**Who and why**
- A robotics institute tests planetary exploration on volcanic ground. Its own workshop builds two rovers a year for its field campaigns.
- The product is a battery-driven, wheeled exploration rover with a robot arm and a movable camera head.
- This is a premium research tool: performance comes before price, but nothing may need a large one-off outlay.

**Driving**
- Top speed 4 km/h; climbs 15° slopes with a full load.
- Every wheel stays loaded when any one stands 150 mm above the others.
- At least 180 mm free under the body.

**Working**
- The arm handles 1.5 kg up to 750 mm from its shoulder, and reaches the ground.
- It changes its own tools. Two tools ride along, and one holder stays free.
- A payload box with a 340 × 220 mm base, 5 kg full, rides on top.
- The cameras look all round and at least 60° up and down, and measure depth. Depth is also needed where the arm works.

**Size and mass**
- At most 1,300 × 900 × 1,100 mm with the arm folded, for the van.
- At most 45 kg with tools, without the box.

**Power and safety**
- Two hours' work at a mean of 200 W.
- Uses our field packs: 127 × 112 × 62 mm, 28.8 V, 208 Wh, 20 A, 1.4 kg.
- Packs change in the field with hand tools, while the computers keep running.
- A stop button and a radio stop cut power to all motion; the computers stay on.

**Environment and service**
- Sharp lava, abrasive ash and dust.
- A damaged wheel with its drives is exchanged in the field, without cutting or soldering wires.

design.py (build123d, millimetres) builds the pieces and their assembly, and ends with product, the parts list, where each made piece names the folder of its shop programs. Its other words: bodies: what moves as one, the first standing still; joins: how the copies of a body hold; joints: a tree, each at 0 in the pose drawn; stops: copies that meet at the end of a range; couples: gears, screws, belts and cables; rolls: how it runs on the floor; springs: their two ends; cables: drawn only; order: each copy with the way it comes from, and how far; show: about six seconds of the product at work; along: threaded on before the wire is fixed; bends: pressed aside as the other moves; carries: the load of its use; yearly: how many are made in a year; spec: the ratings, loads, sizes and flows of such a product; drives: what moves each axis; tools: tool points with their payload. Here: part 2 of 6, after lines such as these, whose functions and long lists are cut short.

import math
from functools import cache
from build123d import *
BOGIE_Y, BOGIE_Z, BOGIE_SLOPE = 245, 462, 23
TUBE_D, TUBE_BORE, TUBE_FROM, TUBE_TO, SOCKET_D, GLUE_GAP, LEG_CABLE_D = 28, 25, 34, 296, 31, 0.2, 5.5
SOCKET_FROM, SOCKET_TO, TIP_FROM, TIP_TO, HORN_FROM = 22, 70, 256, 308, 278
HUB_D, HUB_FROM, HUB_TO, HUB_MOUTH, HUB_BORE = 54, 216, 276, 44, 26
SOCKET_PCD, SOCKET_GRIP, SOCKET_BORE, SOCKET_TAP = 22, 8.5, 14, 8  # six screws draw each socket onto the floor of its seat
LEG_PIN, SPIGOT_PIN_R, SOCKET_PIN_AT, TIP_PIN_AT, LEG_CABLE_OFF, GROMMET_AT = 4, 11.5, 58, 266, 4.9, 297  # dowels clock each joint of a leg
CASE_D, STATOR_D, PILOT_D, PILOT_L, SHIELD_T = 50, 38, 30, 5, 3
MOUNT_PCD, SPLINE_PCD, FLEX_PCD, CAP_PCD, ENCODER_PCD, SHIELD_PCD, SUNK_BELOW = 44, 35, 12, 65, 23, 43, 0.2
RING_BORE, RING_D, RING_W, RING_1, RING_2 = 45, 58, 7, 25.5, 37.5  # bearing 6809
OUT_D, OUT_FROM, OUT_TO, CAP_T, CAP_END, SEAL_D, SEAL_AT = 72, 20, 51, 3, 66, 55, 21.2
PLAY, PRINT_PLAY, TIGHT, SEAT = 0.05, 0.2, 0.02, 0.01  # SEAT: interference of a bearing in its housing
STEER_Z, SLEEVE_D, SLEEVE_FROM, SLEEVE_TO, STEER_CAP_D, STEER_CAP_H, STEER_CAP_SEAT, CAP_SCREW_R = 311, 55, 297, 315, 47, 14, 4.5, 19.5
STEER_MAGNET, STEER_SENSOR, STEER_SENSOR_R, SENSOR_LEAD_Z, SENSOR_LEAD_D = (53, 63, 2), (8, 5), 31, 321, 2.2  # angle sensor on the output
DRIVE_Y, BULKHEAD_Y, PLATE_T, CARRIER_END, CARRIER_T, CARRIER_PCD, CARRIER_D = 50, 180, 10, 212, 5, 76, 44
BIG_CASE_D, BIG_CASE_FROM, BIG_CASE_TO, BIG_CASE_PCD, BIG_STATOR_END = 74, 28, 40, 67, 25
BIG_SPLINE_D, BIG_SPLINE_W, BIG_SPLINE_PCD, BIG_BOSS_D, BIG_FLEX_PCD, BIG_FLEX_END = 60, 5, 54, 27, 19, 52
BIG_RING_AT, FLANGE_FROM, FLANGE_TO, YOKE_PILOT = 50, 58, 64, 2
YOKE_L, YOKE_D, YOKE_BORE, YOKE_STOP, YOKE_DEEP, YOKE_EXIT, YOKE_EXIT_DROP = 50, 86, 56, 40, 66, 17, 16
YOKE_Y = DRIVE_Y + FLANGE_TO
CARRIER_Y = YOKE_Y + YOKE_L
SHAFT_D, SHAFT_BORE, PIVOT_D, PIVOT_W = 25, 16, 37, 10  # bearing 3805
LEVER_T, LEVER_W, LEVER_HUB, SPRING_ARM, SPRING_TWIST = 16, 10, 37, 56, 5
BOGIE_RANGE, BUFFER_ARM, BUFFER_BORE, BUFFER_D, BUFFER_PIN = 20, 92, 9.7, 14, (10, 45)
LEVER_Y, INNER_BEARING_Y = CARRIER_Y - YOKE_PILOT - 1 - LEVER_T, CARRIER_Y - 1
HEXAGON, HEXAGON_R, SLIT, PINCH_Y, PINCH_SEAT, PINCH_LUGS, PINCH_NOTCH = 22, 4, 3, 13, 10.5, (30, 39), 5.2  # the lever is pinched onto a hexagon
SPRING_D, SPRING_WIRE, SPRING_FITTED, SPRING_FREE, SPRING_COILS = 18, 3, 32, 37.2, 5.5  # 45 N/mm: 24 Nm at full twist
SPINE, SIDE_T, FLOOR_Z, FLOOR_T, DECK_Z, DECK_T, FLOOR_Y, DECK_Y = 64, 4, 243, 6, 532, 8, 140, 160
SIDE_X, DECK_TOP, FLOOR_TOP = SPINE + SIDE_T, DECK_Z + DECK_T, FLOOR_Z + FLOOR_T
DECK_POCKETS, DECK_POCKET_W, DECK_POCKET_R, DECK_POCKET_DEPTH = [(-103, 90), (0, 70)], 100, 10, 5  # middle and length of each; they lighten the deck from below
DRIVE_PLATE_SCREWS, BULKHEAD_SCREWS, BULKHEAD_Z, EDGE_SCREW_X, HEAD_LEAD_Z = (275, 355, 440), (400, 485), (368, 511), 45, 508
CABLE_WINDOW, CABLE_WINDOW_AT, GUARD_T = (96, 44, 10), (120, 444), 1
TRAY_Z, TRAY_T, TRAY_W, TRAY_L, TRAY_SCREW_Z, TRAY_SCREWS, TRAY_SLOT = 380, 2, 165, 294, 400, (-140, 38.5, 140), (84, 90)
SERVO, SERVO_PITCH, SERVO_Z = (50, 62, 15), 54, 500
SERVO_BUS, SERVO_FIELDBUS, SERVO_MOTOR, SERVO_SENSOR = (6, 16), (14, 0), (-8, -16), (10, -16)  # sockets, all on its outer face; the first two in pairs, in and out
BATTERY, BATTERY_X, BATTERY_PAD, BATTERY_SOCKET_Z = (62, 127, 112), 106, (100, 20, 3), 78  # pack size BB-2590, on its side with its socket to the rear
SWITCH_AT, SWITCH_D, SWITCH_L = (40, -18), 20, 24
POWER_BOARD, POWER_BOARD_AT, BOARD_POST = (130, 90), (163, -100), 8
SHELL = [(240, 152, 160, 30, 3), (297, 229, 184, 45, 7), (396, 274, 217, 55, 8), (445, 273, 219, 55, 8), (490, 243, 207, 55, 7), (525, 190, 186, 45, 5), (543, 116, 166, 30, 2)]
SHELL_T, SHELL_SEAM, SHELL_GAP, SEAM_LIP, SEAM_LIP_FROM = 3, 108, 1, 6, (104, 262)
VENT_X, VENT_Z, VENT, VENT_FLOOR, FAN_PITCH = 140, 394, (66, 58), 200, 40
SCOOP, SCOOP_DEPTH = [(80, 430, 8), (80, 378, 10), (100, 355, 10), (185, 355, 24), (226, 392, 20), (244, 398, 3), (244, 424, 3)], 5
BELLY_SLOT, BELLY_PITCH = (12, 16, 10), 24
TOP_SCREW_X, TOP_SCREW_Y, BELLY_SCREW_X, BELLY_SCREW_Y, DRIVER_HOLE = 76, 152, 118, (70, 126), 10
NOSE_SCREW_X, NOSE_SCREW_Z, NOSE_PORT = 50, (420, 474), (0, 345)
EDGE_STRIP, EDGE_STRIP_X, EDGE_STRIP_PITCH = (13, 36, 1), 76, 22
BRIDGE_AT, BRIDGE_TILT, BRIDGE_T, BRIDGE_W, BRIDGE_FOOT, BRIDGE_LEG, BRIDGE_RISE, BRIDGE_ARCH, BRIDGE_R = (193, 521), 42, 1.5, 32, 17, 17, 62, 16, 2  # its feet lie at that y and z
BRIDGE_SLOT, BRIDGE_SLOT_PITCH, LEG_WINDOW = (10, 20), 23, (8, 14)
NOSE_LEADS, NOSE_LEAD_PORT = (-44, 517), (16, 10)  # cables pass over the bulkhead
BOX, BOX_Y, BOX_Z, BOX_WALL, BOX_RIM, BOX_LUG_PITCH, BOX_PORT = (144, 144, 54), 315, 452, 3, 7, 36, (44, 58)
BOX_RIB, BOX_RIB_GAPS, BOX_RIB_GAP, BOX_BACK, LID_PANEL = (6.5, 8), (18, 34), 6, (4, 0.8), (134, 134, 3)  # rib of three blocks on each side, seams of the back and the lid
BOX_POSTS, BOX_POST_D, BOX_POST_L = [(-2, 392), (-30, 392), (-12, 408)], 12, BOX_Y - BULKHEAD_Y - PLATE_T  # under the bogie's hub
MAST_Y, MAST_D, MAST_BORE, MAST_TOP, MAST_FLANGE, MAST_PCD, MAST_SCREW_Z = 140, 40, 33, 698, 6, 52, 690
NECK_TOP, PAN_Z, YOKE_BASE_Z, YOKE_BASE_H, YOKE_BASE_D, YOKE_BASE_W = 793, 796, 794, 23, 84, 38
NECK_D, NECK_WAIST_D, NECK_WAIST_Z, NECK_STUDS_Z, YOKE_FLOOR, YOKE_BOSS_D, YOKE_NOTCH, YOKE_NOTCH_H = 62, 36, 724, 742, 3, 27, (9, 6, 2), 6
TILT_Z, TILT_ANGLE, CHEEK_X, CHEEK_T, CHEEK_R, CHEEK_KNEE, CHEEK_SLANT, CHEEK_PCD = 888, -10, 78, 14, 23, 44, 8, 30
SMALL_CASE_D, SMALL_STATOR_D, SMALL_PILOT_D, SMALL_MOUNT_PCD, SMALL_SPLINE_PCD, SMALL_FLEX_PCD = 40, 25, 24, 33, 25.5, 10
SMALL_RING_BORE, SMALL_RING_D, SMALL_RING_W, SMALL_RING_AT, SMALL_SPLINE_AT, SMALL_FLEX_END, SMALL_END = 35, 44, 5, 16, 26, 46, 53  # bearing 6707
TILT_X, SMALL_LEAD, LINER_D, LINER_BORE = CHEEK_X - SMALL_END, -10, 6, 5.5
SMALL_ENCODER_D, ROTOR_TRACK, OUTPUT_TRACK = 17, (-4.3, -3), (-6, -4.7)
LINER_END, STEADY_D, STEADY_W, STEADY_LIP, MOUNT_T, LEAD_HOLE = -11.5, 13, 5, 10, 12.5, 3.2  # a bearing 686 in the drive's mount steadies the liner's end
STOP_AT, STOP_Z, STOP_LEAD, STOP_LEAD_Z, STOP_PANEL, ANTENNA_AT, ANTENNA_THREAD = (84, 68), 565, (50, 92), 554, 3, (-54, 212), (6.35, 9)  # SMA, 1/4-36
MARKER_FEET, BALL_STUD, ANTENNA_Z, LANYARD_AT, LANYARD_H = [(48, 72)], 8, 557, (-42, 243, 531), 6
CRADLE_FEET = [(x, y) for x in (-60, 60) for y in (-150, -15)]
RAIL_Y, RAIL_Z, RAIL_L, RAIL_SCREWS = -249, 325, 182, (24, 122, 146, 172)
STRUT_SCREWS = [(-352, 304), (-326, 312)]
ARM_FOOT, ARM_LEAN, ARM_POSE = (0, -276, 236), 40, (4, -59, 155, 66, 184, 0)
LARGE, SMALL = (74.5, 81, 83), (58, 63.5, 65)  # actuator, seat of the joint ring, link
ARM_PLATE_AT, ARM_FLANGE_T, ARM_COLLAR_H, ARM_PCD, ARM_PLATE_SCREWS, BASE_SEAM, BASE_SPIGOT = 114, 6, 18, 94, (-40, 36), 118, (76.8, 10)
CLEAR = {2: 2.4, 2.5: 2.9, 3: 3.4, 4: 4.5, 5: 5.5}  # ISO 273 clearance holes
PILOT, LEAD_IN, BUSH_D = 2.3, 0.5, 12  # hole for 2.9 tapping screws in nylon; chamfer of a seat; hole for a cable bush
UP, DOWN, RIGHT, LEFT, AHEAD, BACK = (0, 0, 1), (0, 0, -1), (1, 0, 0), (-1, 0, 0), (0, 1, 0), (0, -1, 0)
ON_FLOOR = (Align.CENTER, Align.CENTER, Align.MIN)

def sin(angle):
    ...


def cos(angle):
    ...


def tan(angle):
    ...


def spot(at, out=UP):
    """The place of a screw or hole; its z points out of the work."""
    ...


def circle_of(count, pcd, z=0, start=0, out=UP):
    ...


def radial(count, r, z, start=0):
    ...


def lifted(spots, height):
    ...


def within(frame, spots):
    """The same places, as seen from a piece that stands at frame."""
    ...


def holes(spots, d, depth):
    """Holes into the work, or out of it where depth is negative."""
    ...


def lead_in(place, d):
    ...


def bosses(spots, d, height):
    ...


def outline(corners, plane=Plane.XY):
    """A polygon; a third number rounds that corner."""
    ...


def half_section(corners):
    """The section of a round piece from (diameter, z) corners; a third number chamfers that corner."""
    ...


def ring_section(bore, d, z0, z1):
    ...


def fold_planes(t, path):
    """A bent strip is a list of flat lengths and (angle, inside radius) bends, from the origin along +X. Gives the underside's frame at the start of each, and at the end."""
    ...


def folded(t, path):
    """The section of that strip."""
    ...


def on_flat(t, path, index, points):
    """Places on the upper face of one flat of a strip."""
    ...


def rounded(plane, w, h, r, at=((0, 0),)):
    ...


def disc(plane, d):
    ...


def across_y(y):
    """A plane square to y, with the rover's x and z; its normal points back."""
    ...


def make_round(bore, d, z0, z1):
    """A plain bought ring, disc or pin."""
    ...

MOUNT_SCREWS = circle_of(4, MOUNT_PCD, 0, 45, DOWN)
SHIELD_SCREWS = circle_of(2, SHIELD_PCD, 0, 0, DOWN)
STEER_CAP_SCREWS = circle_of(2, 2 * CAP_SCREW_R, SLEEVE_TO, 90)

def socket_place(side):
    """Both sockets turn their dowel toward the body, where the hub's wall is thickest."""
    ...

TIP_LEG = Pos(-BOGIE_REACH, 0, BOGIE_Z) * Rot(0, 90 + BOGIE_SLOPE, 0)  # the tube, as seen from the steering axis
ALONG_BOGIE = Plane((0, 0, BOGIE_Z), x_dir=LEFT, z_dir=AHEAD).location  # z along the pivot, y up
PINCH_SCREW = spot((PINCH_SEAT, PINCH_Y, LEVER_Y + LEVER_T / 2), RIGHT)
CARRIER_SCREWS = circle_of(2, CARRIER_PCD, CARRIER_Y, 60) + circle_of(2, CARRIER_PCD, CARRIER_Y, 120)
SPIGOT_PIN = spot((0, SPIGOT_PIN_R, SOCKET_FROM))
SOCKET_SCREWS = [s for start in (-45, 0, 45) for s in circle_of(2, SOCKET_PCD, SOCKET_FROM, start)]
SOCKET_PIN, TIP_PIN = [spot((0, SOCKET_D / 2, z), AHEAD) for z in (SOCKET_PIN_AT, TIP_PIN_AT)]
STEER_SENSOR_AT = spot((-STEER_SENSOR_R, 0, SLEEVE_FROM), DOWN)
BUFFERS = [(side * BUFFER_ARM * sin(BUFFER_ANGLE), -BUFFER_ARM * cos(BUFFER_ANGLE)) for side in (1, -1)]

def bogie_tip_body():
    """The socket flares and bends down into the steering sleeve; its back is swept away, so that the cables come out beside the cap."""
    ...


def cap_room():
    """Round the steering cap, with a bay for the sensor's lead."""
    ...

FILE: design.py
@cache
def make_bogie_tip():
    with BuildPart() as tip:
        add(bogie_tip_body())
        extrude(cap_room(), BOGIE_Z - SLEEVE_TO, mode=Mode.SUBTRACT)
        holes([TIP_LEG * Pos(0, 0, TIP_FROM)], TUBE_D + GLUE_GAP, TIP_FROM - TUBE_TO)
        holes([TIP_LEG * Pos(0, 0, TUBE_TO)], TUBE_BORE - 1, TUBE_TO - TIP_TO - 12)
        holes([spot((0, 0, STEER_Z))], CASE_D + 0.2, STEER_Z - SLEEVE_FROM)
        lead_in(spot((0, 0, SLEEVE_FROM), DOWN), CASE_D + 0.2)
        lead_in(TIP_LEG * spot((0, 0, TIP_FROM), DOWN), TUBE_D + GLUE_GAP)
        holes([spot((0, 0, SLEEVE_TO))], PILOT_D, SLEEVE_TO - STEER_Z)
        holes(circle_of(4, MOUNT_PCD, SLEEVE_TO, 45), CLEAR[3], SLEEVE_TO - STEER_Z)
        holes(STEER_CAP_SCREWS, 2, SLEEVE_TO - STEER_Z)
        holes(lifted([TIP_LEG * TIP_PIN], 1), LEG_PIN - TIGHT, SOCKET_D + 2)
        holes([STEER_SENSOR_AT], STEER_SENSOR[0] + 0.1, STEER_SENSOR[1])
        with Locations(STEER_SENSOR_AT * Pos(0, 0, -STEER_SENSOR[1])):
            Cone(0, STEER_SENSOR[0] / 2 + 0.05, 0.3 * STEER_SENSOR[0], align=(Align.CENTER, Align.CENTER, Align.MAX), mode=Mode.SUBTRACT)  # the drill's point
        holes([STEER_SENSOR_AT], SENSOR_LEAD_D, SLEEVE_TO - SLEEVE_FROM)
    return tip.part


@cache
def make_bogie_tube():
    with BuildPart() as tube:
        revolve(ring_section(TUBE_BORE, TUBE_D, TUBE_FROM, TUBE_TO), Axis.Z)
        holes([SOCKET_PIN, TIP_PIN], LEG_PIN + PLAY, SOCKET_D)
    return tube.part


@cache
def make_tube_grommet():
    """Pushed into the tip from outside, it grips both cables and keeps grit out."""
    with BuildPart() as grommet:
        extrude(disc(Plane.XY, TUBE_BORE - 1), 6)
        holes(flat([(-LEG_CABLE_OFF, 0), (LEG_CABLE_OFF, 0)]), LEG_CABLE_D + 0.4, -6)
    return grommet.part


@cache
def make_tube_socket():
    """Its body is piloted in the hub and dowelled."""
    with BuildPart() as socket:
        revolve(half_section([(SOCKET_BORE, SOCKET_FROM, 0.5), (SOCKET_D, SOCKET_FROM, 0.4), (SOCKET_D, SOCKET_TO, 0.4), (TUBE_D + GLUE_GAP, SOCKET_TO, 0.4), (TUBE_D + GLUE_GAP, TUBE_FROM), (SOCKET_BORE, TUBE_FROM, 0.5)]), Axis.Z)
        holes(SOCKET_SCREWS, CLEAR[3], -SOCKET_GRIP)
        holes(lifted(SOCKET_SCREWS, SOCKET_GRIP), 6, SOCKET_FROM + SOCKET_GRIP - TUBE_FROM)
        holes([SPIGOT_PIN], LEG_PIN + PLAY, SOCKET_FROM - TUBE_FROM)
        holes([SOCKET_PIN], LEG_PIN - TIGHT, SOCKET_D)
    return socket.part


def hexagon(plane, across, r, turned=0):
    with BuildSketch(plane) as sketch:
        RegularPolygon(across / 2, 6, major_radius=False, rotation=turned)
        if r:
            fillet(sketch.vertices(), r)
    return sketch.sketch


@cache
def make_bogie_hub(milled=True):
    """The lever's pinch screw passes through the notch in its hexagon, so that the bogie can't slide out of its bearings."""
    with BuildPart() as hub:
        revolve(half_section([(SHAFT_BORE, LEVER_Y, 1), (SHAFT_D - 1 - PLAY, LEVER_Y, 0.5), (SHAFT_D - 1 - PLAY, LEVER_Y + LEVER_T), (SHAFT_D, LEVER_Y + LEVER_T, 0.3), (SHAFT_D, CARRIER_END), (28, CARRIER_END),
                              (28, HUB_FROM), (HUB_D, HUB_FROM, 1), (HUB_D, HUB_TO, 1), (HUB_MOUTH, HUB_TO), (HUB_MOUTH, HUB_TO - 4), (HUB_BORE, HUB_TO - 4), (HUB_BORE, HUB_TO - 10), (SHAFT_BORE, HUB_TO - 10)]), Axis.Z)
        if milled:
            with BuildSketch(Plane.XY.offset(LEVER_Y)):
                Circle(SHAFT_D)
                add(hexagon(Plane.XY, HEXAGON, 0, 30), mode=Mode.SUBTRACT)
            extrude(amount=LEVER_T, mode=Mode.SUBTRACT)
            with Locations((0, PINCH_Y, LEVER_Y + LEVER_T / 2)):
                Box(SHAFT_D, PINCH_NOTCH, PINCH_NOTCH, mode=Mode.SUBTRACT)
            for seat in within(ALONG_BOGIE, [socket_place(side) for side in (1, -1)]):
                holes([seat * Pos(0, 0, SOCKET_FROM)], SOCKET_D + PLAY, -20)
                holes([seat * Pos(0, 0, SOCKET_FROM)], SHAFT_BORE - 1, SOCKET_FROM - 1)
                holes([seat * s for s in SOCKET_SCREWS], 3, SOCKET_TAP)
                holes([seat * SPIGOT_PIN], LEG_PIN - TIGHT, 6)
    return hub.part


@cache
def make_hub_cap():
    """It is bedded in silicone, which keeps dust out of the hub."""
    with BuildPart() as cap:
        spigot = HUB_MOUTH - 2 * PRINT_PLAY
        revolve(half_section([(0, HUB_TO), (39, HUB_TO), (39, HUB_TO - 3.5), (spigot, HUB_TO - 3.5, 0.5), (spigot, HUB_TO), (HUB_D - 2, HUB_TO), (HUB_D - 2, HUB_TO + 3, 1.5), (0, HUB_TO + 3)]), Axis.Z)
    return cap.part


@cache
def make_bogie_carrier():
    with BuildPart() as carrier:
        seat, start, bore = BULKHEAD_Y + PLATE_T - RING_W - 3, CARRIER_Y - YOKE_PILOT, PIVOT_D - SEAT
        revolve(half_section([(bore, start, 0.5), (YOKE_BORE - PLAY, start, 0.5), (YOKE_BORE - PLAY, CARRIER_Y), (YOKE_D, CARRIER_Y, 0.5), (YOKE_D, CARRIER_Y + CARRIER_T, 0.5), (CASE_D, CARRIER_Y + CARRIER_T),
                              (CASE_D, seat), (RING_BORE, seat), (RING_BORE, seat + RING_W + 1, 0.3), (CARRIER_D, seat + RING_W + 1), (CARRIER_D, CARRIER_END, 0.5), (bore, CARRIER_END, 0.5),
                              (bore, CARRIER_END - PIVOT_W), (34, CARRIER_END - PIVOT_W), (34, INNER_BEARING_Y + PIVOT_W), (bore, INNER_BEARING_Y + PIVOT_W)]), Axis.Z)
        holes(CARRIER_SCREWS, CLEAR[4], -CARRIER_T)
    return carrier.part


@cache
def make_bogie_spacer():
    """Between the lever and the inner bearing: with the hub's shoulder it locates the bogie both ways."""
    with BuildPart() as spacer:
        revolve(ring_section(SHAFT_D + PLAY, 28.5, LEVER_Y + LEVER_T, INNER_BEARING_Y), Axis.Z)
    return spacer.part


# The drive's motor shares shaft, end shield and encoder with the platform drive. Its one output bearing and the bulkhead's carry the pivot
BIG_SPLINE_SCREWS = circle_of(6, BIG_SPLINE_PCD, RING_2)
BIG_CASE_SCREWS = circle_of(4, BIG_CASE_PCD, BIG_CASE_TO, 45, DOWN)
BIG_FLEX_SCREWS = circle_of(6, BIG_FLEX_PCD, BIG_FLEX_END)
FLANGE_SCREWS = circle_of(4, CAP_PCD, FLANGE_TO, 45)


@cache
def make_bogie_motor_housing():
    with BuildPart() as housing:
        revolve(half_section([(STATOR_D + PLAY, SHIELD_T, 0.5), (CASE_D, SHIELD_T, 0.3), (CASE_D, BIG_CASE_FROM), (BIG_CASE_D, BIG_CASE_FROM, 0.5), (BIG_CASE_D, BIG_CASE_TO, 0.3),
                              (BIG_SPLINE_D + PLAY, BIG_CASE_TO, 0.3), (BIG_SPLINE_D + PLAY, RING_2), (45, RING_2), (45, 34), (13.5, 34), (13.5, 32), (16 - SEAT, 32), (16 - SEAT, 27, 0.4),
                              (34, 27), (34, BIG_STATOR_END), (STATOR_D + PLAY, BIG_STATOR_END)]), Axis.Z)
        holes(lifted(MOUNT_SCREWS, -SHIELD_T), 3, 11)
        holes(lifted(SHIELD_SCREWS, -SHIELD_T), 2, 7)
        holes(BIG_SPLINE_SCREWS, 3, 8)
        holes(BIG_CASE_SCREWS, CLEAR[3], BIG_CASE_FROM - BIG_CASE_TO)
    return housing.part


@cache
def make_bogie_bearing_housing():
    """It centres on the circular spline."""
    with BuildPart() as housing:
        top = BIG_RING_AT + RING_W
        revolve(half_section([(BIG_SPLINE_D + PLAY, BIG_CASE_TO, 0.3), (BIG_CASE_D, BIG_CASE_TO, 0.3), (BIG_CASE_D, top, 0.5), (RING_D - SEAT, top, 0.5), (RING_D - SEAT, BIG_RING_AT),
                              (54, BIG_RING_AT), (54, BIG_RING_AT - 3), (BIG_SPLINE_D + PLAY, BIG_RING_AT - 3)]), Axis.Z)
        holes(BIG_CASE_SCREWS, 3, 12)
    return housing.part


@cache
def make_bogie_flange():
    with BuildPart() as flange:
        shoulder, end = BIG_RING_AT + RING_W, FLANGE_TO + YOKE_PILOT
        revolve(half_section([(BIG_BOSS_D + PLAY, BIG_RING_AT - 0.5, 0.4), (RING_BORE, BIG_RING_AT - 0.5, 0.5), (RING_BORE, shoulder), (CASE_D, shoulder), (CASE_D, FLANGE_FROM), (OUT_D, FLANGE_FROM, 0.3), (OUT_D, FLANGE_TO, 0.3),
                              (YOKE_BORE - PLAY, FLANGE_TO), (YOKE_BORE - PLAY, end, 0.5), (36, end), (36, FLANGE_FROM), (0, FLANGE_FROM), (0, BIG_FLEX_END), (BIG_BOSS_D + PLAY, BIG_FLEX_END)]), Axis.Z)
        holes(FLANGE_SCREWS, 3, FLANGE_TO - FLANGE_FROM)
        holes(BIG_FLEX_SCREWS, CLEAR[4], BIG_FLEX_END - FLANGE_FROM)
    return flange.part


@cache
def make_bogie_circular_spline():
    with BuildPart() as spline:
        revolve(ring_section(43.4, BIG_SPLINE_D, RING_2, RING_2 + BIG_SPLINE_W), Axis.Z)
        holes(BIG_SPLINE_SCREWS, CLEAR[3], -BIG_SPLINE_W)
    return spline.part


@cache
def make_bogie_flexspline():
    with BuildPart() as cup:
        floor = BIG_FLEX_END - 5
        revolve(half_section([(42.2, 38), (43.3, 38), (43.3, floor + 1), (BIG_BOSS_D, floor + 1), (BIG_BOSS_D, BIG_FLEX_END), (11, BIG_FLEX_END), (11, floor), (42.2, floor)]), Axis.Z)
        holes(BIG_FLEX_SCREWS, 4, 5)
    return cup.part


SPRING_SEAT = LEVER_W / 2 + SPRING_FITTED
YOKE_PORTS = [spot((side * YOKE_D / 2, -YOKE_EXIT_DROP, YOKE_Y + YOKE_EXIT), (side, 0, 0)) for side in (-1, 1)]


@cache
def make_spring_yoke():
    with BuildPart() as yoke:
        stop = LEVER_W / 2 / cos(SPRING_TWIST) + YOKE_STOP * tan(SPRING_TWIST)
        with BuildSketch(Plane.XY.offset(YOKE_Y)):
            Circle(YOKE_D / 2)
            Rectangle(YOKE_D, YOKE_DEEP, align=(Align.CENTER, Align.MAX))
            Circle(YOKE_BORE / 2, mode=Mode.SUBTRACT)
            Rectangle(2 * stop, YOKE_DEEP, align=(Align.CENTER, Align.MAX), mode=Mode.SUBTRACT)
            with Locations((0, -YOKE_STOP)):
                RectangleRounded(2 * SPRING_SEAT, YOKE_DEEP, 6.5, align=(Align.CENTER, Align.MAX), mode=Mode.SUBTRACT)
        extrude(amount=YOKE_L)
        screws = lifted(FLANGE_SCREWS, DRIVE_Y)
        holes(screws, CLEAR[3], -6)
        holes(lifted(screws, YOKE_L), 6, YOKE_L - 6)
        holes(CARRIER_SCREWS, 4, 11)
        holes(YOKE_PORTS, 16, 31)
        holes([spot((side * YOKE_D / 2, -SPRING_ARM, LEVER_Y + LEVER_T / 2), (side, 0, 0)) for side in (-1, 1)], 10 - TIGHT, YOKE_D / 2 - SPRING_SEAT)
    return yoke.part


@cache
def make_bogie_lever():
    """A hexagon carries its torque, and a screw across the slit takes up the play. Its tip meets the bulkhead's buffers at the ends of the bogie's range, whatever the springs' twist."""
    with BuildPart() as lever:
        with BuildSketch(Plane.XY.offset(LEVER_Y)) as plan:
            Circle(LEVER_HUB / 2)
            Rectangle(LEVER_W, BUFFER_ARM + 5, align=(Align.CENTER, Align.MAX))
            fillet(plan.vertices().filter_by_position(Axis.Y, -LEVER_HUB / 2, -10), 7)
            Rectangle(PINCH_LUGS[0], PINCH_LUGS[1] / 2, align=(Align.CENTER, Align.MIN))
            fillet(plan.vertices().filter_by_position(Axis.Y, 5, LEVER_HUB / 2 - 2), 7)
            add(hexagon(Plane.XY, HEXAGON + PLAY, HEXAGON_R, 30), mode=Mode.SUBTRACT)
            Rectangle(SLIT, LEVER_HUB, align=(Align.CENTER, Align.MIN), mode=Mode.SUBTRACT)
        extrude(amount=LEVER_T)
        holes([PINCH_SCREW], 9.5, -LEVER_HUB / 2)
        holes([PINCH_SCREW], CLEAR[5], PINCH_SEAT)
        holes([PINCH_SCREW], 5, LEVER_HUB)
        holes([spot((LEVER_W / 2, -SPRING_ARM, LEVER_Y + LEVER_T / 2), RIGHT)], 10 - TIGHT, LEVER_W)
    return lever.part


def make_bogie_spring():
    return make_round(SPRING_D - 2 * SPRING_WIRE, SPRING_D, 0, SPRING_FITTED)


# ================================================================ Frame
ENDS = (Location(), Rot(0, 0, 180))  # front and rear, or right and left
ARM_BASE = Pos(*ARM_FOOT) * Rot(ARM_LEAN, 0, 0)
ARM_PLATE = ARM_BASE * Pos(0, 0, ARM_PLATE_AT)
SIDE_FRAME = Plane.YZ.offset(SPINE).location
ARM_PLATE_EDGE = [((p := (ARM_PLATE * Pos(0, v, PLATE_T / 2)).position).Y, p.Z) for v in ARM_PLATE_SCREWS]
SPINE_SCREWS = [(end * (DRIVE_Y - PLATE_T / 2), z) for end in (1, -1) for z in DRIVE_PLATE_SCREWS] + [(end * (BULKHEAD_Y + PLATE_T / 2), z) for end in (1, -1) for z in BULKHEAD_SCREWS]
CABLE_WINDOWS = [(end * CABLE_WINDOW_AT[0], CABLE_WINDOW_AT[1]) for end in (1, -1)]
RAIL_CORES = [(RAIL_Y, RAIL_Z + dz) for dz in (-10, 10)]
SERVO_PLACES = [(SERVO_PITCH * (k - 2.5), SERVO_Z) for k in range(6)]
SERVO_HOLES = [(-20, -27), (20, 27)]
EDGE_SCREWS = [(x, end * (DRIVE_Y - PLATE_T / 2)) for x in (-EDGE_SCREW_X, EDGE_SCREW_X) for end in (1, -1)]
TOP_SCREWS = [(side * TOP_SCREW_X, k * TOP_SCREW_Y) for side in (1, -1) for k in (-1, 0, 1)]
BELLY_SCREWS = [(side * BELLY_SCREW_X, end * y) for side in (1, -1) for end in (1, -1) for y in BELLY_SCREW_Y]
MAST_SCREWS = [Pos(0, MAST_Y, 0) * s for s in circle_of(4, MAST_PCD, DECK_TOP, 45)]
DECK_PORTS = [(0, MAST_Y), STOP_LEAD]  # cables to the mast and the stop button
BATTERY_SCREWS = [(BATTERY_X, side * (BATTERY[1] / 2 + 28)) for side in (-1, 1)]

# Bought electronics: size, spacing of the two screws through the feet, place
UNITS = {"Main computer": ((140, 150, 48), 162, (-168, -50, TRAY_Z + TRAY_T)), "Real-time computer": ((110, 76, 30), 88, (-155, 90, TRAY_Z + TRAY_T)), "Stereo processor": ((120, 100, 32), 112, (160, 62, TRAY_Z + TRAY_T)),
         "Inertial unit": ((42, 46, 24), 58, (0, 0, FLOOR_TOP)), "Contactor": ((50, 42, 52), 54, (0, 100, FLOOR_TOP)), "Converter": ((116, 54, 30), 66, (0, -100, FLOOR_TOP)),
         "Brake resistor": ((66, 30, 26), 40, (198, -24, TRAY_Z + TRAY_T))}
UNIT_FOOT = 3
# Their keyed sockets: place on the unit, and the way that it faces
SOCKETS = {"Main computer": {"supply": ((70, -54, 20), RIGHT), "stereo": ((70, 40, 32), RIGHT), "control": ((-35, 65, 48), UP), "radio": ((-5, 65, 48), UP), "arm": ((70, -26, 20), RIGHT)},
           "Real-time computer": {"supply": ((55, 10, 15), RIGHT), "inertial": ((55, -14, 15), RIGHT), "fieldbus": ((38, 38, 15), AHEAD), "fan": ((15, 38, 12), AHEAD),
                                  "control": ((-45, -28, 30), UP), "packs": ((-5, -28, 30), UP), "rear twist": ((15, -28, 30), UP), "front twist": ((35, -28, 30), UP)},
           "Stereo processor": {"supply": ((-60, 38, 16), LEFT), "head": ((-45, -50, 16), BACK), "stereo": ((-30, -50, 16), BACK), "rear": ((-15, -50, 16), BACK), "fan": ((-20, 50, 12), AHEAD)},
           "Inertial unit": {"inertial": ((0, 0, 24), UP)}, "Contactor": {"contacts": ((10, 0, 52), UP), "coil": ((-12, 0, 52), UP), "auxiliary": ((0, 13, 52), UP)},
           "Converter": {"in": ((40, -14, 30), UP), "arm": ((0, 0, 30), UP), "enable": ((18, -14, 30), UP), "Main computer": ((-35, -14, 30), UP), "Real-time computer": ((-16, 14, 30), UP), "Stereo processor": ((16, 14, 30), UP),
                         "left drives": ((-32, 14, 30), UP), "right drives": ((32, 14, 30), UP)},
           "Brake resistor": {"resistor": ((-17, 0, 26), UP)}}
BATTERY_DOOR = Plane((BATTERY[0] / 2 + BATTERY_PAD[2], 0, 23), x_dir=AHEAD, z_dir=RIGHT).location
DOOR_SCREWS = [spot((side * (BATTERY[1] / 2 + 5.3), 0, 0)) for side in (-1, 1)]


def unit_screws(name):
    _, pitch, (x, y, _) = UNITS[name]
    return [(x, y + side * pitch / 2) for side in (-1, 1)]


def flat(points, z=0):
    return [spot((x, y, z)) for x, y in points]

@cache
def make_side_frame():
    with BuildPart() as frame:
        nose = [(FLOOR_Y + 20, FLOOR_TOP), *[(length - 1, z) for z, _, length, _, _ in SHELL[1:-1]], (DECK_Y + 14, DECK_Z)]
        ear = [(-201, 350, 5), (-296, 350, 10), (-316, 366, 4), (-402, 294, 5), (-388, 279, 8), (-335, 292, 30), (-182, 292, 5)]
        extrude(outline([*nose, *[(-y, z) for y, z in nose[:1:-1]], *ear, (-FLOOR_Y - 20, FLOOR_TOP)]), SIDE_T)
        for w, h, places in ((64, 52, [(0, 440)]), (64, 104, [(0, 320)]), (76, 104, [(-110, 320), (110, 320)])):
            extrude(rounded(Plane.XY, w, h, 10, places), SIDE_T, mode=Mode.SUBTRACT)
        extrude(rounded(Plane.XY, *CABLE_WINDOW, CABLE_WINDOWS), SIDE_T, mode=Mode.SUBTRACT)
        holes(flat(SPINE_SCREWS), CLEAR[4], -SIDE_T)
        holes(flat(ARM_PLATE_EDGE + RAIL_CORES), CLEAR[5], -SIDE_T)
        holes(flat(STRUT_SCREWS + [(y, TRAY_SCREW_Z) for y in {end * y for end in (1, -1) for y in TRAY_SCREWS}]), 4, -SIDE_T)
        holes(flat([(y + side * dy, z + dz) for side in (1, -1) for y, z in SERVO_PLACES for dy, dz in SERVO_HOLES]), 3, -SIDE_T)
    return frame.part


@cache
def make_edge_guard():
    """A U-strip round each window that the leg cables move in."""
    with BuildPart() as guard:
        w, h, r = CABLE_WINDOW
        extrude(rounded(Plane.XY.offset(-GUARD_T), w + 4, h + 4, r + 2), SIDE_T + 2 * GUARD_T)
        extrude(rounded(Plane.XY, w + 6, h + 6, r), SIDE_T, mode=Mode.SUBTRACT)
        extrude(rounded(Plane.XY, w, h, r), SIDE_T)
        extrude(rounded(Plane.XY, w - 2 * GUARD_T, h - 2 * GUARD_T, r - GUARD_T), 2 * SIDE_T, both=True, mode=Mode.SUBTRACT)
    return guard.part


def edge_holes(heights):
    return [spot((side * SPINE, z, PLATE_T / 2), (side, 0, 0)) for side in (-1, 1) for z in heights]


@cache
def make_drive_plate():
    with BuildPart() as plate:
        extrude(outline([(-SPINE, FLOOR_TOP), (SPINE, FLOOR_TOP), (SPINE, DECK_Z), (-SPINE, DECK_Z)]), PLATE_T)
        extrude(rounded(Plane.XY, 90, 140, 14, [(0, 345)]), PLATE_T, mode=Mode.SUBTRACT)
        holes(flat([(0, BOGIE_Z)]), PILOT_D, -PLATE_T)
        lead_in(spot((0, BOGIE_Z, PLATE_T)), PILOT_D)
        holes(flat([(0, HEAD_LEAD_Z)]), 24, -PLATE_T)
        holes([Pos(0, BOGIE_Z) * s for s in MOUNT_SCREWS], CLEAR[3], PLATE_T)
        holes(edge_holes(DRIVE_PLATE_SCREWS), 4, 12)
        holes([spot((x, z, PLATE_T / 2), (0, way, 0)) for x in (-EDGE_SCREW_X, EDGE_SCREW_X) for z, way in ((FLOOR_TOP, -1), (DECK_Z, 1))], 4, 14)
    return plate.part


@cache
def make_bulkhead():
    with BuildPart() as bulkhead:
        extrude(outline([(-SPINE, BULKHEAD_Z[0]), (SPINE, BULKHEAD_Z[0]), (SPINE, BULKHEAD_Z[1]), (-SPINE, BULKHEAD_Z[1])]), PLATE_T)
        holes(flat([(0, BOGIE_Z)]), RING_D - 4, -PLATE_T)
        holes(flat([(0, BOGIE_Z)]), RING_D - SEAT, -RING_W)
        lead_in(spot((0, BOGIE_Z, 0), DOWN), RING_D - SEAT)
        holes([Pos(0, BOGIE_Z, -CARRIER_Y) * s for s in CARRIER_SCREWS], 9, -PLATE_T)  # way in for the driver
        holes(edge_holes(BULKHEAD_SCREWS), 4, 12)
        holes(flat([(side * NOSE_SCREW_X, z) for side in (-1, 1) for z in NOSE_SCREW_Z]), 3, -PLATE_T)
        holes(flat([(-x, z) for x, z in BOX_POSTS]), 5, -PLATE_T)
        holes([Pos(0, BOGIE_Z) * s for s in flat(BUFFERS)], BUFFER_PIN[0] - TIGHT, -PLATE_T)
    return bulkhead.part


@cache
def make_floor():
    with BuildPart() as floor:
        extrude(rounded(Plane.XY, 280, 2 * FLOOR_Y, 20), FLOOR_T)
        extrude(rounded(Plane.XY, 40, 90, 10, [(-BATTERY_X, 0), (BATTERY_X, 0)]), FLOOR_T, mode=Mode.SUBTRACT)
        holes(flat(EDGE_SCREWS), CLEAR[4], -FLOOR_T)
        holes(flat(BELLY_SCREWS), 4, -FLOOR_T)
        holes(flat([SWITCH_AT]), SWITCH_D + 0.3, -FLOOR_T)
        holes(flat([(side * x, y) for side in (1, -1) for x, y in BATTERY_SCREWS] + [p for name in ("Inertial unit", "Contactor", "Converter") for p in unit_screws(name)]), 3, -FLOOR_T)
    return floor.part


@cache
def make_deck():
    with BuildPart() as deck:
        half = [(98, -DECK_Y, 18), (98, DECK_Y, 18), (SIDE_X - 1, DECK_Y, 1.5), (SIDE_X - 1, DECK_Y + 4, 2)]
        extrude(outline(half + [(-x, y, r) for x, y, r in half[::-1]]), DECK_T)
        for y, length in DECK_POCKETS:
            extrude(rounded(Plane.XY, DECK_POCKET_W, length, DECK_POCKET_R, [(0, y)]), DECK_POCKET_DEPTH, mode=Mode.SUBTRACT)
        holes(flat(EDGE_SCREWS), CLEAR[4], -DECK_T)
        holes(flat(TOP_SCREWS + CRADLE_FEET + MARKER_FEET) + lifted(MAST_SCREWS, -DECK_TOP), 4, -DECK_T)
        holes(flat(DECK_PORTS), BUSH_D, -DECK_T)
    return deck.part


@cache
def make_arm_plate():
    with BuildPart() as plate:
        extrude(rounded(Plane.XY, 2 * SPINE, 106, 3, [(0, -2)]), PLATE_T)
        holes(flat([(0, 0)]), LARGE[2] + 0.6, -PLATE_T)
        holes(circle_of(4, ARM_PCD, 0, 45), 4, -PLATE_T)
        holes(edge_holes(ARM_PLATE_SCREWS), 5, 14)
    return plate.part


TRAY = [TRAY_W, (90, 3), 28]
TRAY_PLACE = Pos(SIDE_X + TRAY_W + 3 + TRAY_T, 0, TRAY_Z) * Rot(0, 0, 180)
TRAY_WALL_SCREWS = on_flat(TRAY_T, TRAY, 2, [(TRAY_SCREW_Z - TRAY_Z - 3 - TRAY_T, y) for y in TRAY_SCREWS])
POWER_BOARD_HOLES = [(sx * (POWER_BOARD[0] / 2 - 5), sy * (POWER_BOARD[1] / 2 - 5)) for sx in (-1, 1) for sy in (-1, 1)]


@cache
def make_electronics_tray():
    with BuildPart() as tray:
        extrude(folded(TRAY_T, TRAY), TRAY_L / 2, both=True)
        fillet(tray.edges().filter_by(Axis.Z).group_by(Axis.X)[0], 20)
        holes(TRAY_WALL_SCREWS, CLEAR[4], TRAY_T)
        feet = [(x, y) if x > 0 else (-x, -y) for name in ("Main computer", "Real-time computer", "Stereo processor", "Brake resistor") for x, y in unit_screws(name)]
        feet += [(POWER_BOARD_AT[0] + x, POWER_BOARD_AT[1] + y) for x, y in POWER_BOARD_HOLES]
        holes(within(TRAY_PLACE, flat(feet, TRAY_Z)), CLEAR[3], -TRAY_T)
        extrude(rounded(Plane(TRAY_PLACE.inverse() * Pos(TRAY_SLOT[0], 0, TRAY_Z)), 12, 50, 5, [(0, side * TRAY_SLOT[1]) for side in (-1, 1)]), TRAY_T, mode=Mode.SUBTRACT)
    return tray.part


def sockets(spots, depth):
    """The keyed mouth of a socket."""
    for place in spots:
        extrude(outline([(-4, -3.5), (4, -3.5), (4, 2), (2.5, 3.5), (-4, 3.5)], Plane(place)), -depth, mode=Mode.SUBTRACT)


def shrouds(spots):
    for place in spots:
        extrude(rounded(Plane(place), 11, 10, 1), 4)
        sockets(lifted([place], 4), 4)


@cache
def make_unit(name):
    (w, length, h), pitch, _ = UNITS[name]
    with BuildPart() as unit:
        extrude(rounded(Plane.XY, w, length, 3), h)
        extrude(rounded(Plane.XY, 20, pitch + 10, 3), UNIT_FOOT)
        holes(flat([(0, -pitch / 2), (0, pitch / 2)]), CLEAR[3], -UNIT_FOOT)
        if w > 105:  # cooling fins
            with Locations((0, 0, h)):
                with GridLocations(10, 0, w // 10 - 1, 1):
                    Box(6, length, 16, mode=Mode.SUBTRACT)
            for at, way in SOCKETS[name].values():
                if way == UP:
                    extrude(rounded(Plane(at), 14, 14, 1), -8)
        shrouds(spot(*socket) for socket in SOCKETS[name].values())
    return unit.part


@cache
def make_servo_drive():
    """Every plug goes in from the side, behind a panel; any drive comes out alone, on two screws."""
    with BuildPart() as servo:
        extrude(rounded(Plane.XY, *SERVO[:2], 2), UNIT_FOOT)
        Box(SERVO[0] - 2, SERVO[1] - 16, SERVO[2], align=ON_FLOOR)
        holes(flat(SERVO_HOLES), CLEAR[3], -UNIT_FOOT)
        shrouds(flat([(side * x, y) for x, y in (SERVO_BUS, SERVO_FIELDBUS) for side in (-1, 1)] + [SERVO_MOTOR, SERVO_SENSOR], SERVO[2]))
    return servo.part


@cache
def make_power_board():
    with BuildPart() as board:
        Box(*POWER_BOARD, 1.6, align=ON_FLOOR)
        holes(flat(POWER_BOARD_HOLES), 3.2, -1.6)
    return board.part


@cache
def make_main_switch():
    """It is worked from under the belly."""
    with BuildPart() as switch:
        revolve(half_section([(0, -3), (16, -3, 0.5), (16, -2), (23, -2, 0.5), (23, 0), (SWITCH_D, 0), (SWITCH_D, SWITCH_L), (0, SWITCH_L)]), Axis.Z)
    return switch.part


@cache
def make_battery():
    with BuildPart() as battery:
        extrude(rounded(Plane.XY, *BATTERY[:2], 4), BATTERY[2])
        shrouds([spot((0, -BATTERY[1] / 2, BATTERY_SOCKET_Z), BACK)])
    return battery.part


@cache
def make_battery_pad():
    """Foam on the door, squeezed by a quarter, keeps the pack against the back wall and under its lip."""
    with BuildPart() as pad:
        extrude(rounded(Plane.XY, *BATTERY_PAD[:2], 4), BATTERY_PAD[2])
    return pad.part


@cache
def make_battery_tray():
    """The pack slides in freely from the side, under a lip, and a door closes behind it."""
    with BuildPart() as tray:
        w, length, h = BATTERY
        back, front = -w / 2 - 3, BATTERY_DOOR.position.X
        extrude(outline([(back, 0), (front, 0), (front, 40), (back, 40)], Plane.XZ), length / 2 + 10, both=True)
        extrude(rounded(Plane.XY, 16, 2 * BATTERY_SCREWS[1][1] + 12, 4), 3)
        with Locations((-w / 2, 0, 0)):
            Box(2 * w, length + 0.6, 40, align=(Align.MIN, Align.CENTER, Align.MIN), mode=Mode.SUBTRACT)
        extrude(outline([(back, 0), (-w / 2, 0), (-w / 2, h + 0.3), (-18, h + 0.3), (-13, h + 2.5), (-13, h + 5), (back, h + 5)], Plane.XZ), length / 2 - 8, both=True)
        holes(flat([(0, y) for _, y in BATTERY_SCREWS]), CLEAR[3], -3)
        holes([BATTERY_DOOR * s for s in DOOR_SCREWS], 4, 9)
    return tray.part


@cache
def make_battery_door():
    with BuildPart() as door:
        extrude(rounded(Plane.XY, BATTERY[1] + 20, 30, 3), 2)
        holes(DOOR_SCREWS, CLEAR[3], -2)
    return door.part


def shell_outline(z, w, length, r, crown):
    """The right half of the shell at one crease."""
    with BuildSketch(Plane.XY.offset(z)) as level:
        with BuildLine():
            y = length - r
            lean = math.degrees(math.atan(2 * crown * y / SHELL_SEAM ** 2)) if w > 200 else 6
            y += r * sin(lean)
            x = w + crown - y * tan(lean / 2)
            centre = x - r * cos(lean)
            ThreePointArc((x, -y), (w + crown, 0), (x, y))
            for end in (1, -1):
                ThreePointArc((x, end * y), (centre + r * cos(50), end * (length - r + r * sin(50))), (centre, end * length))
                Line((centre, end * length), (0, end * length))
            Line((0, length), (0, -length))
        make_face()
    return level.sketch


def shell_rows(wall):
    if not wall:
        return SHELL
    rows = [(z, w - wall, length - wall, r - wall, crown) for z, w, length, r, crown in SHELL]
    return [(z + wall * (k < 2) * (1 - k / 2) - wall * (k > 3) * (k - 3) / 3, *rest) for k, (z, *rest) in enumerate(rows)]


@cache
def shell_body(wall):
    with BuildPart() as body:
        loft([shell_outline(*row) for row in shell_rows(wall)], ruled=True)
    return body.part


def shell_panel(y0, y1):
    with BuildPart() as panel:
        add(shell_body(0))
        with Locations((SIDE_X + 0.5, y0, 0)):
            Box(300, y1 - y0, 600, align=Align.MIN, mode=Mode.INTERSECT)
        add(shell_body(SHELL_T), mode=Mode.SUBTRACT)
        holes(flat(TOP_SCREWS, DECK_TOP - 1), CLEAR[4], -SHELL_T - 2)
        holes(flat(BELLY_SCREWS, FLOOR_Z + 1), CLEAR[4], SHELL_T + 2)
    return panel.part


@cache
def make_side_panel():
    return shell_panel(SHELL_GAP / 2 - SHELL_SEAM, SHELL_SEAM - SHELL_GAP / 2)


def nose_facet(row):
    """The middle of the end facet above that crease: x across, z outward."""
    (z0, _, y0, _, _), (z1, _, y1, _, _) = SHELL[row:row + 2]
    return Plane((0, (y0 + y1) / 2, (z0 + z1) / 2), x_dir=LEFT, z_dir=(0, z1 - z0, y0 - y1))


BRIDGE_SEAT = Plane((0, *BRIDGE_AT), x_dir=LEFT, z_dir=(0, sin(BRIDGE_TILT), cos(BRIDGE_TILT))).location


def edge_strips(side):
    """Two black strips lie along a corner panel's inner edge; the upper one clamps a foot of the bridge."""
    return [place * Pos(-side * EDGE_STRIP_X, 0) for place in (nose_facet(0).location, BRIDGE_SEAT * Pos(0, 0, BRIDGE_T))]


EDGE_STRIP_SCREWS = [Pos(0, end * EDGE_STRIP_PITCH / 2) for end in (-1, 1)]
FAN_SCREWS = [spot((VENT_X + s * FAN_PITCH / 2, VENT_FLOOR - 8, VENT_Z + s * FAN_PITCH / 2), BACK) for s in (-1, 1)]


def belly_slots(steps):
    """Air outlets along the lowest edge."""
    with Locations(*[(BELLY_PITCH * k, SHELL[0][2], SHELL[0][0] - 1) for k in steps]):
        Box(*BELLY_SLOT, align=ON_FLOOR, mode=Mode.SUBTRACT)


def seam_room():
    """What the side panel takes out of the lip that runs under it."""
    with BuildPart() as room:
        with Locations((SIDE_X, SHELL_SEAM + SHELL_GAP / 2, 0)):
            Box(300, 20, 600, align=(Align.MIN, Align.MAX, Align.MIN))
        add(shell_body(SHELL_T + 0.5), mode=Mode.SUBTRACT)
    return room.part


@cache
def make_corner_panel():
    with BuildPart() as well:
        extrude(rounded(across_y(VENT_FLOOR - 8), VENT[0] + 6, VENT[1] + 6, 13, [(VENT_X, VENT_Z)]), -40)
        add(shell_body(SHELL_T / 2), mode=Mode.INTERSECT)
    with BuildPart() as backing:
        extrude(rounded(across_y(VENT_FLOOR - 10), 176, 88, 6, [(162, VENT_Z - 1)]), -40)
        add(shell_body(SHELL_T / 3), mode=Mode.INTERSECT)
        add(shell_body(SCOOP_DEPTH + SHELL_T), mode=Mode.SUBTRACT)
    with BuildPart() as scoop:
        extrude(outline(SCOOP, across_y(SHELL[1][2] - 20)), -80)
        add(shell_body(SCOOP_DEPTH), mode=Mode.SUBTRACT)
    with BuildPart() as lip:  # it closes the seam from inside
        add(shell_body(SHELL_T / 2))
        with Locations((SEAM_LIP_FROM[0], SHELL_SEAM - SEAM_LIP, SEAM_LIP_FROM[1])):
            Box(300, 2 * SEAM_LIP, 300, align=Align.MIN, mode=Mode.INTERSECT)
        add(shell_body(SHELL_T + 2.5), mode=Mode.SUBTRACT)
        add(seam_room(), mode=Mode.SUBTRACT)
    with BuildPart() as panel:
        add(shell_panel(SHELL_SEAM + SHELL_GAP / 2, 300))
        add([backing.part, well.part, lip.part])
        add(scoop.part, mode=Mode.SUBTRACT)
        belly_slots((3.5, 4.5))
        extrude(rounded(across_y(VENT_FLOOR), *VENT, 10, [(VENT_X, VENT_Z)]), -40, mode=Mode.SUBTRACT)
        holes([spot((VENT_X, VENT_FLOOR, VENT_Z), AHEAD)], 46, 9)
        holes(FAN_SCREWS, PILOT, 8)
        lower, upper = edge_strips(1)
        pad = upper * Pos(0, 0, -BRIDGE_T)
        extrude(rounded(Plane(pad), *EDGE_STRIP[:2], 3), -11)
        bosses(lifted([lower * s for s in EDGE_STRIP_SCREWS], -1), 7, -9)
        holes([place * s for place in (lower, pad) for s in EDGE_STRIP_SCREWS], PILOT, 10)
    return panel.part


@cache
def make_mirrored_corner_panel():
    with BuildPart() as panel:
        add(mirror(make_corner_panel(), Plane.YZ, mode=Mode.PRIVATE))
    return panel.part


@cache
def make_edge_strip():
    with BuildPart() as strip:
        extrude(rounded(Plane.XY, *EDGE_STRIP[:2], 3), EDGE_STRIP[2])
        holes(EDGE_STRIP_SCREWS, CLEAR[3], -EDGE_STRIP[2])
    return strip.part


@cache
def make_vent_filter():
    """Cut oversize: it wedges in its well, and pulls out to be washed."""
    with BuildPart() as pad:
        extrude(rounded(Plane.XY, VENT[0] + 3, VENT[1] + 3, 11.5), 6)
    return pad.part


@cache
def make_fan():
    with BuildPart() as fan:
        extrude(rounded(Plane.XY, 50, 50, 4), 10)
        holes(flat([(0, 0)]), 47, -10)
        bosses(flat([(0, 0)]), 22, 10)
        with Locations((0, 0, 5)):
            with PolarLocations(17, 7):
                Box(14, 8, 1, rotation=(40, 0, 0))
        holes(circle_of(4, FAN_PITCH * math.sqrt(2), 0, 45), CLEAR[3], -10)
    return fan.part


def nose_screws(z):
    return [spot((side * NOSE_SCREW_X, BULKHEAD_Y + PLATE_T, z), AHEAD) for side in (-1, 1)]


def nose_cover(z0, z1, screw_z):
    """The strip of shell between the side frames, at either end."""
    with BuildPart() as cover:
        edge = lambda wall: [(length, z) for z, _, length, _, _ in shell_rows(wall)]
        extrude(outline([(FLOOR_Y + 1, SHELL[0][0]), *edge(0), *edge(SHELL_T)[::-1], (FLOOR_Y + 1, FLOOR_Z)], Plane.YZ), SPINE - 0.5, both=True)
        with Locations((0, FLOOR_Y, z0)):
            Box(2 * SPINE, 100, z1 - z0, align=(Align.CENTER, Align.MIN, Align.MIN), mode=Mode.INTERSECT)
        screws = nose_screws(screw_z)
        bosses(screws, 11, 21 if screw_z > BOGIE_Z else 27)
        holes(screws, CLEAR[3], -4)
        holes(lifted(screws, 4), 6.5, -40)
        holes([spot((0, HUB_TO, BOGIE_Z), AHEAD)], HUB_D + 4, 80)
        holes([spot((x, HUB_TO, z), AHEAD) for x, z in BOX_POSTS], 13, HUB_TO - BULKHEAD_Y)
    return cover.part


@cache
def make_upper_nose():
    with BuildPart() as cover:
        add(nose_cover(BOGIE_Z + 0.3, DECK_TOP - 1, NOSE_SCREW_Z[1]))
        extrude(rounded(across_y(HUB_FROM), *NOSE_LEAD_PORT, 4, [NOSE_LEADS]), HUB_FROM - BULKHEAD_Y, mode=Mode.SUBTRACT)
    return cover.part


@cache
def make_lower_nose():
    with BuildPart() as cover:
        add(nose_cover(0, BOGIE_Z - 0.3, NOSE_SCREW_Z[0]))
        holes([spot((NOSE_PORT[0], HUB_TO, NOSE_PORT[1]), AHEAD)], 18, 100)
        extrude(rounded(nose_facet(1), 84, 34, 6, [(0, -30)]), -1, mode=Mode.SUBTRACT)
        belly_slots(range(-2, 3))
    return cover.part


# The bridge from one foot to the start of its arch, which is rolled to the radius that spans the rest
BRIDGE_SIDE = [BRIDGE_FOOT, (BRIDGE_RISE, BRIDGE_R), BRIDGE_LEG, (BRIDGE_ARCH - BRIDGE_RISE, BRIDGE_R), 8]
BRIDGE_PLACE = BRIDGE_SEAT * Pos(-EDGE_STRIP_X - EDGE_STRIP[0] / 2, 0)
ARCH_R = round((EDGE_STRIP_X + EDGE_STRIP[0] / 2 - fold_planes(BRIDGE_T, BRIDGE_SIDE)[-1].position.X) / sin(BRIDGE_ARCH), 1)
BRIDGE = [*BRIDGE_SIDE, (-2 * BRIDGE_ARCH, ARCH_R), *BRIDGE_SIDE[::-1]]


@cache
def make_nose_bridge():
    """A slotted arch on two bent feet: it ties the corner panels together and stands clear of the nose."""
    with BuildPart() as bridge:
        extrude(folded(BRIDGE_T, BRIDGE), BRIDGE_W / 2, both=True)
        spring = fold_planes(BRIDGE_T, BRIDGE_SIDE)[-1]
        for k in (-1.5, -0.5, 0.5, 1.5):
            along = fold_planes(BRIDGE_T, [(math.degrees(k * BRIDGE_SLOT_PITCH / ARCH_R) - BRIDGE_ARCH, ARCH_R)])[1]
            extrude(rounded(Plane(spring * along), *BRIDGE_SLOT, 2), 2 * BRIDGE_T, both=True, mode=Mode.SUBTRACT)
        for leg_flat in (2, len(BRIDGE) - 3):
            extrude(rounded(Plane(on_flat(BRIDGE_T, BRIDGE, leg_flat, [(BRIDGE_LEG / 2, 0)])[0]), *LEG_WINDOW, 2), -BRIDGE_T, mode=Mode.SUBTRACT)
        holes(within(BRIDGE_PLACE, [edge_strips(side)[1] * s for side in (-1, 1) for s in EDGE_STRIP_SCREWS]), CLEAR[3], BRIDGE_T)
    return bridge.part


@cache
def make_lanyard_boss():
    with BuildPart() as boss:
        revolve(half_section([(CLEAR[3], 0), (24, 0), (24, 2.5, 0.5), (12, 2.5), (12, LANYARD_H, 1), (CLEAR[3], LANYARD_H)]), Axis.Z)
    return boss.part


# ================================================================ Radio box, ahead of the front bogie
BOX_PLACE = Plane((0, BOX_Y, BOX_Z), x_dir=LEFT, z_dir=AHEAD).location
BOX_LUGS = [(Rot(0, 0, 90 * k) * Pos(BOX_LUG_PITCH * n, BOX[0] / 2 + 2)) for k in range(4) for n in (-1.5, -0.5, 0.5, 1.5)]
BOX_SCREWS = BOX_LUGS + [Pos(side * (BOX[0] / 2 + 2), 0) for side in (-1, 1)]
BOX_POST_HOLES = [(-x, z - BOX_Z) for x, z in BOX_POSTS]
RADIO_HOLES = [(-48, 0), (48, 0)]


def box_wall(z):
    with BuildSketch(Plane.XY.offset(z)) as wall:
        RectangleRounded(*BOX[:2], 8)
        RectangleRounded(BOX[0] + 2 * BOX_RIB[0], BOX_RIB[1], 1)
        fillet([v for v in wall.vertices() if abs(abs(v.X) - BOX[0] / 2) < 0.01 and abs(v.Y) < BOX_RIB[1]], 5.4)
    return wall.sketch


def box_rim(z):
    with BuildSketch(Plane.XY.offset(z)) as rim:
        RectangleRounded(*BOX[:2], 8)
        with Locations(*BOX_LUGS):
            Circle(4.5)
        fillet([v for v in rim.vertices() if abs(max(abs(v.X), abs(v.Y)) - BOX[0] / 2) < 0.01 and min(abs(v.X), abs(v.Y)) < BOX[0] / 2 - 9], 3.5)
        add(box_wall(0))
    return rim.sketch


@cache
def make_radio_box():
    with BuildPart() as box:
        back, step = BOX_BACK
        extrude(rounded(Plane.XY, BOX[0] - 2 * step, BOX[1] - 2 * step, 8 - step), back)
        extrude(box_wall(back), BOX[2] - BOX_RIM - back)
        extrude(box_rim(BOX[2] - BOX_RIM), BOX_RIM)
        with Locations(*[(side * (BOX[0] / 2 + BOX_RIB[0]), 0, z) for side in (-1, 1) for z in BOX_RIB_GAPS]):
            Box(2 * BOX_RIB[0] - 3, 3 * BOX_RIB[1], BOX_RIB_GAP, mode=Mode.SUBTRACT)
        extrude(rounded(Plane.XY.offset(BOX_WALL), BOX[0] - 2 * BOX_WALL, BOX[1] - 2 * BOX_WALL, 9), BOX[2], mode=Mode.SUBTRACT)
        holes(lifted(BOX_LUGS, BOX[2]), 3, BOX_RIM)
        holes(lifted(BOX_SCREWS[len(BOX_LUGS):], BOX[2]), 3, BOX_RIM + 2)
        holes(flat(BOX_POST_HOLES), CLEAR[5], -BOX_WALL)
        holes(flat(RADIO_HOLES), 3, -BOX_WALL)
        holes(flat([BOX_PORT]), BUSH_D, -BOX_WALL)
    return box.part


@cache
def make_radio_lid():
    with BuildPart() as lid:
        extrude(box_rim(0), 2)
        holes(BOX_SCREWS, CLEAR[3], -2)
        with BuildSketch(Plane.XY.offset(2)):
            RectangleRounded(*[size + 0.3 for size in LID_PANEL[:2]], LID_PANEL[2] + 0.15)
            RectangleRounded(*[size - 0.3 for size in LID_PANEL[:2]], LID_PANEL[2] - 0.15, mode=Mode.SUBTRACT)
        extrude(amount=-0.3, mode=Mode.SUBTRACT)
    return lid.part


@cache
def make_radio():
    with BuildPart() as radio:
        extrude(rounded(Plane.XY, 84, 76, 3), 26)
        extrude(rounded(Plane.XY, 106, 20, 3), UNIT_FOOT)
        holes(flat(RADIO_HOLES), CLEAR[3], -UNIT_FOOT)
        sockets([spot((0, 38, z), AHEAD) for z in (7, 16)], 4)
    return radio.part


@cache
def make_box_post():
    with BuildPart() as post:
        extrude(disc(Plane.XY, BOX_POST_D), BOX_POST_L)
        holes([spot((0, 0, 0), DOWN), spot((0, 0, BOX_POST_L))], 5, 15)
    return post.part


# ================================================================ Head drive, two alike
SMALL_MOUNT_SCREWS = circle_of(3, SMALL_MOUNT_PCD, 0, 90, DOWN)
SMALL_SPLINE_SCREWS = circle_of(3, SMALL_SPLINE_PCD, SMALL_SPLINE_AT, 30)
SMALL_FLEX_SCREWS = circle_of(6, SMALL_FLEX_PCD, SMALL_FLEX_END)


def small_output_bore(mouth):
    """From the flexspline's seat to the mouth."""
    return [(LINER_D + PLAY, SMALL_FLEX_END + 3), (LINER_D + PLAY, SMALL_FLEX_END), (14 + PLAY, SMALL_FLEX_END), (14 + PLAY, SMALL_FLEX_END - 2, 0.3), (34, SMALL_FLEX_END - 2), (34, 32), (41.5, 32), (41.5, SMALL_RING_AT + 2 * SMALL_RING_W),
            (SMALL_RING_D + 0.03, SMALL_RING_AT + 2 * SMALL_RING_W), (SMALL_RING_D + 0.03, mouth, 0.5)]


@cache
def make_head_motor_housing():
    with BuildPart() as housing:
        revolve(half_section([(SMALL_STATOR_D + PLAY, 2.5, 0.4), (SMALL_CASE_D, 2.5, 0.3), (SMALL_CASE_D, SMALL_RING_AT), (SMALL_RING_BORE - 0.03, SMALL_RING_AT), (SMALL_RING_BORE - 0.03, 30, 0.4), (30 + PLAY, 30, 0.3),
                              (30 + PLAY, SMALL_SPLINE_AT), (21.5, SMALL_SPLINE_AT), (21.5, 25), (13.5, 25), (13.5, 24), (16 - SEAT, 24), (16 - SEAT, 19, 0.3), (21, 19), (21, 17), (SMALL_STATOR_D + PLAY, 17)]), Axis.Z)
        holes(lifted(SMALL_MOUNT_SCREWS, -2.5), 2.5, 9)
        holes(SMALL_SPLINE_SCREWS, 2, 6.5)
    return housing.part


@cache
def make_head_end_shield():
    with BuildPart() as shield:
        revolve(half_section([(13.5, -3), (SMALL_PILOT_D - PLAY, -3, 0.4), (SMALL_PILOT_D - PLAY, 0), (SMALL_CASE_D, 0, 0.3), (SMALL_CASE_D, 2.5), (SMALL_STATOR_D, 2.5), (SMALL_STATOR_D, 4.5, 0.3), (16 - SEAT, 4.5, 0.3), (16 - SEAT, -0.5), (13.5, -0.5)]), Axis.Z)
        holes(SMALL_MOUNT_SCREWS, CLEAR[2.5], 2.5)
        holes([spot((0, SMALL_LEAD, 4.5))], 2.6, 7.5)  # motor leads
    return shield.part


@cache
def make_head_rotor_shaft():
    with BuildPart() as shaft:
        revolve(half_section([(LINER_D + 0.4, ROTOR_TRACK[0]), (8, ROTOR_TRACK[0], 0.3), (8, 4.5), (10 - PLAY, 4.5, 0.3), (10 - PLAY, 16), (12, 16), (12, 17.5), (10, 17.5), (10, 19), (8, 19), (8, 30.5, 0.3), (LINER_D + 0.4, 30.5)]), Axis.Z)
    return shaft.part


def make_cable_liner():
    """It stands with the output, keeps the cables off the spinning shaft and carries the encoder's second ring. It is held at both ends: the cables' side load goes into a bearing."""
    return make_round(LINER_BORE, LINER_D, LINER_END, SMALL_FLEX_END + 3)


def head_drive_seat(frame):
    """What a head drive's pilot, its encoder, the liner's bearing and the cables take out of their mount."""
    for d, depth in ((SMALL_PILOT_D, -LINER_END - STEADY_W), (STEADY_D - SEAT, -LINER_END), (STEADY_LIP, MOUNT_T)):
        holes([frame], d, depth)
    lead_in(frame, SMALL_PILOT_D)
    holes([frame * Pos(0, SMALL_LEAD)], LEAD_HOLE, MOUNT_T)


@cache
def make_head_circular_spline():
    with BuildPart() as spline:
        revolve(ring_section(20.5, 30, SMALL_SPLINE_AT, SMALL_SPLINE_AT + 4.5), Axis.Z)
        holes(SMALL_SPLINE_SCREWS, CLEAR[2], -4.5)
    return spline.part


@cache
def make_head_flexspline():
    with BuildPart() as cup:
        revolve(half_section([(19.6, 26.5), (20.4, 26.5), (20.4, 42), (14, 42), (14, SMALL_FLEX_END), (LINER_D + 0.1, SMALL_FLEX_END), (LINER_D + 0.1, 41), (19.6, 41)]), Axis.Z)
        holes(SMALL_FLEX_SCREWS, 2, 5)
    return cup.part


# ================================================================ Mast and head
PAN_DRIVE = Plane((0, MAST_Y, PAN_Z), x_dir=RIGHT, z_dir=DOWN).location
HEAD_PLACE = Pos(0, MAST_Y, TILT_Z) * Rot(TILT_ANGLE, 0, 0)
TILT_DRIVE = Plane((TILT_X, 0, 0), x_dir=AHEAD, z_dir=RIGHT).location
NECK_SCREWS = radial(3, MAST_D / 2, MAST_SCREW_Z, 90)
NECK_TAPER = (NECK_D - NECK_WAIST_D) / 2 / (NECK_TOP - NECK_WAIST_Z)
NECK_STUDS = [Rot(0, 0, 60 * k) * spot((NECK_WAIST_D / 2 + NECK_TAPER * (NECK_STUDS_Z - NECK_WAIST_Z), 0, NECK_STUDS_Z), (1, 0, -NECK_TAPER)) for k in range(6)]  # small screws round the cone
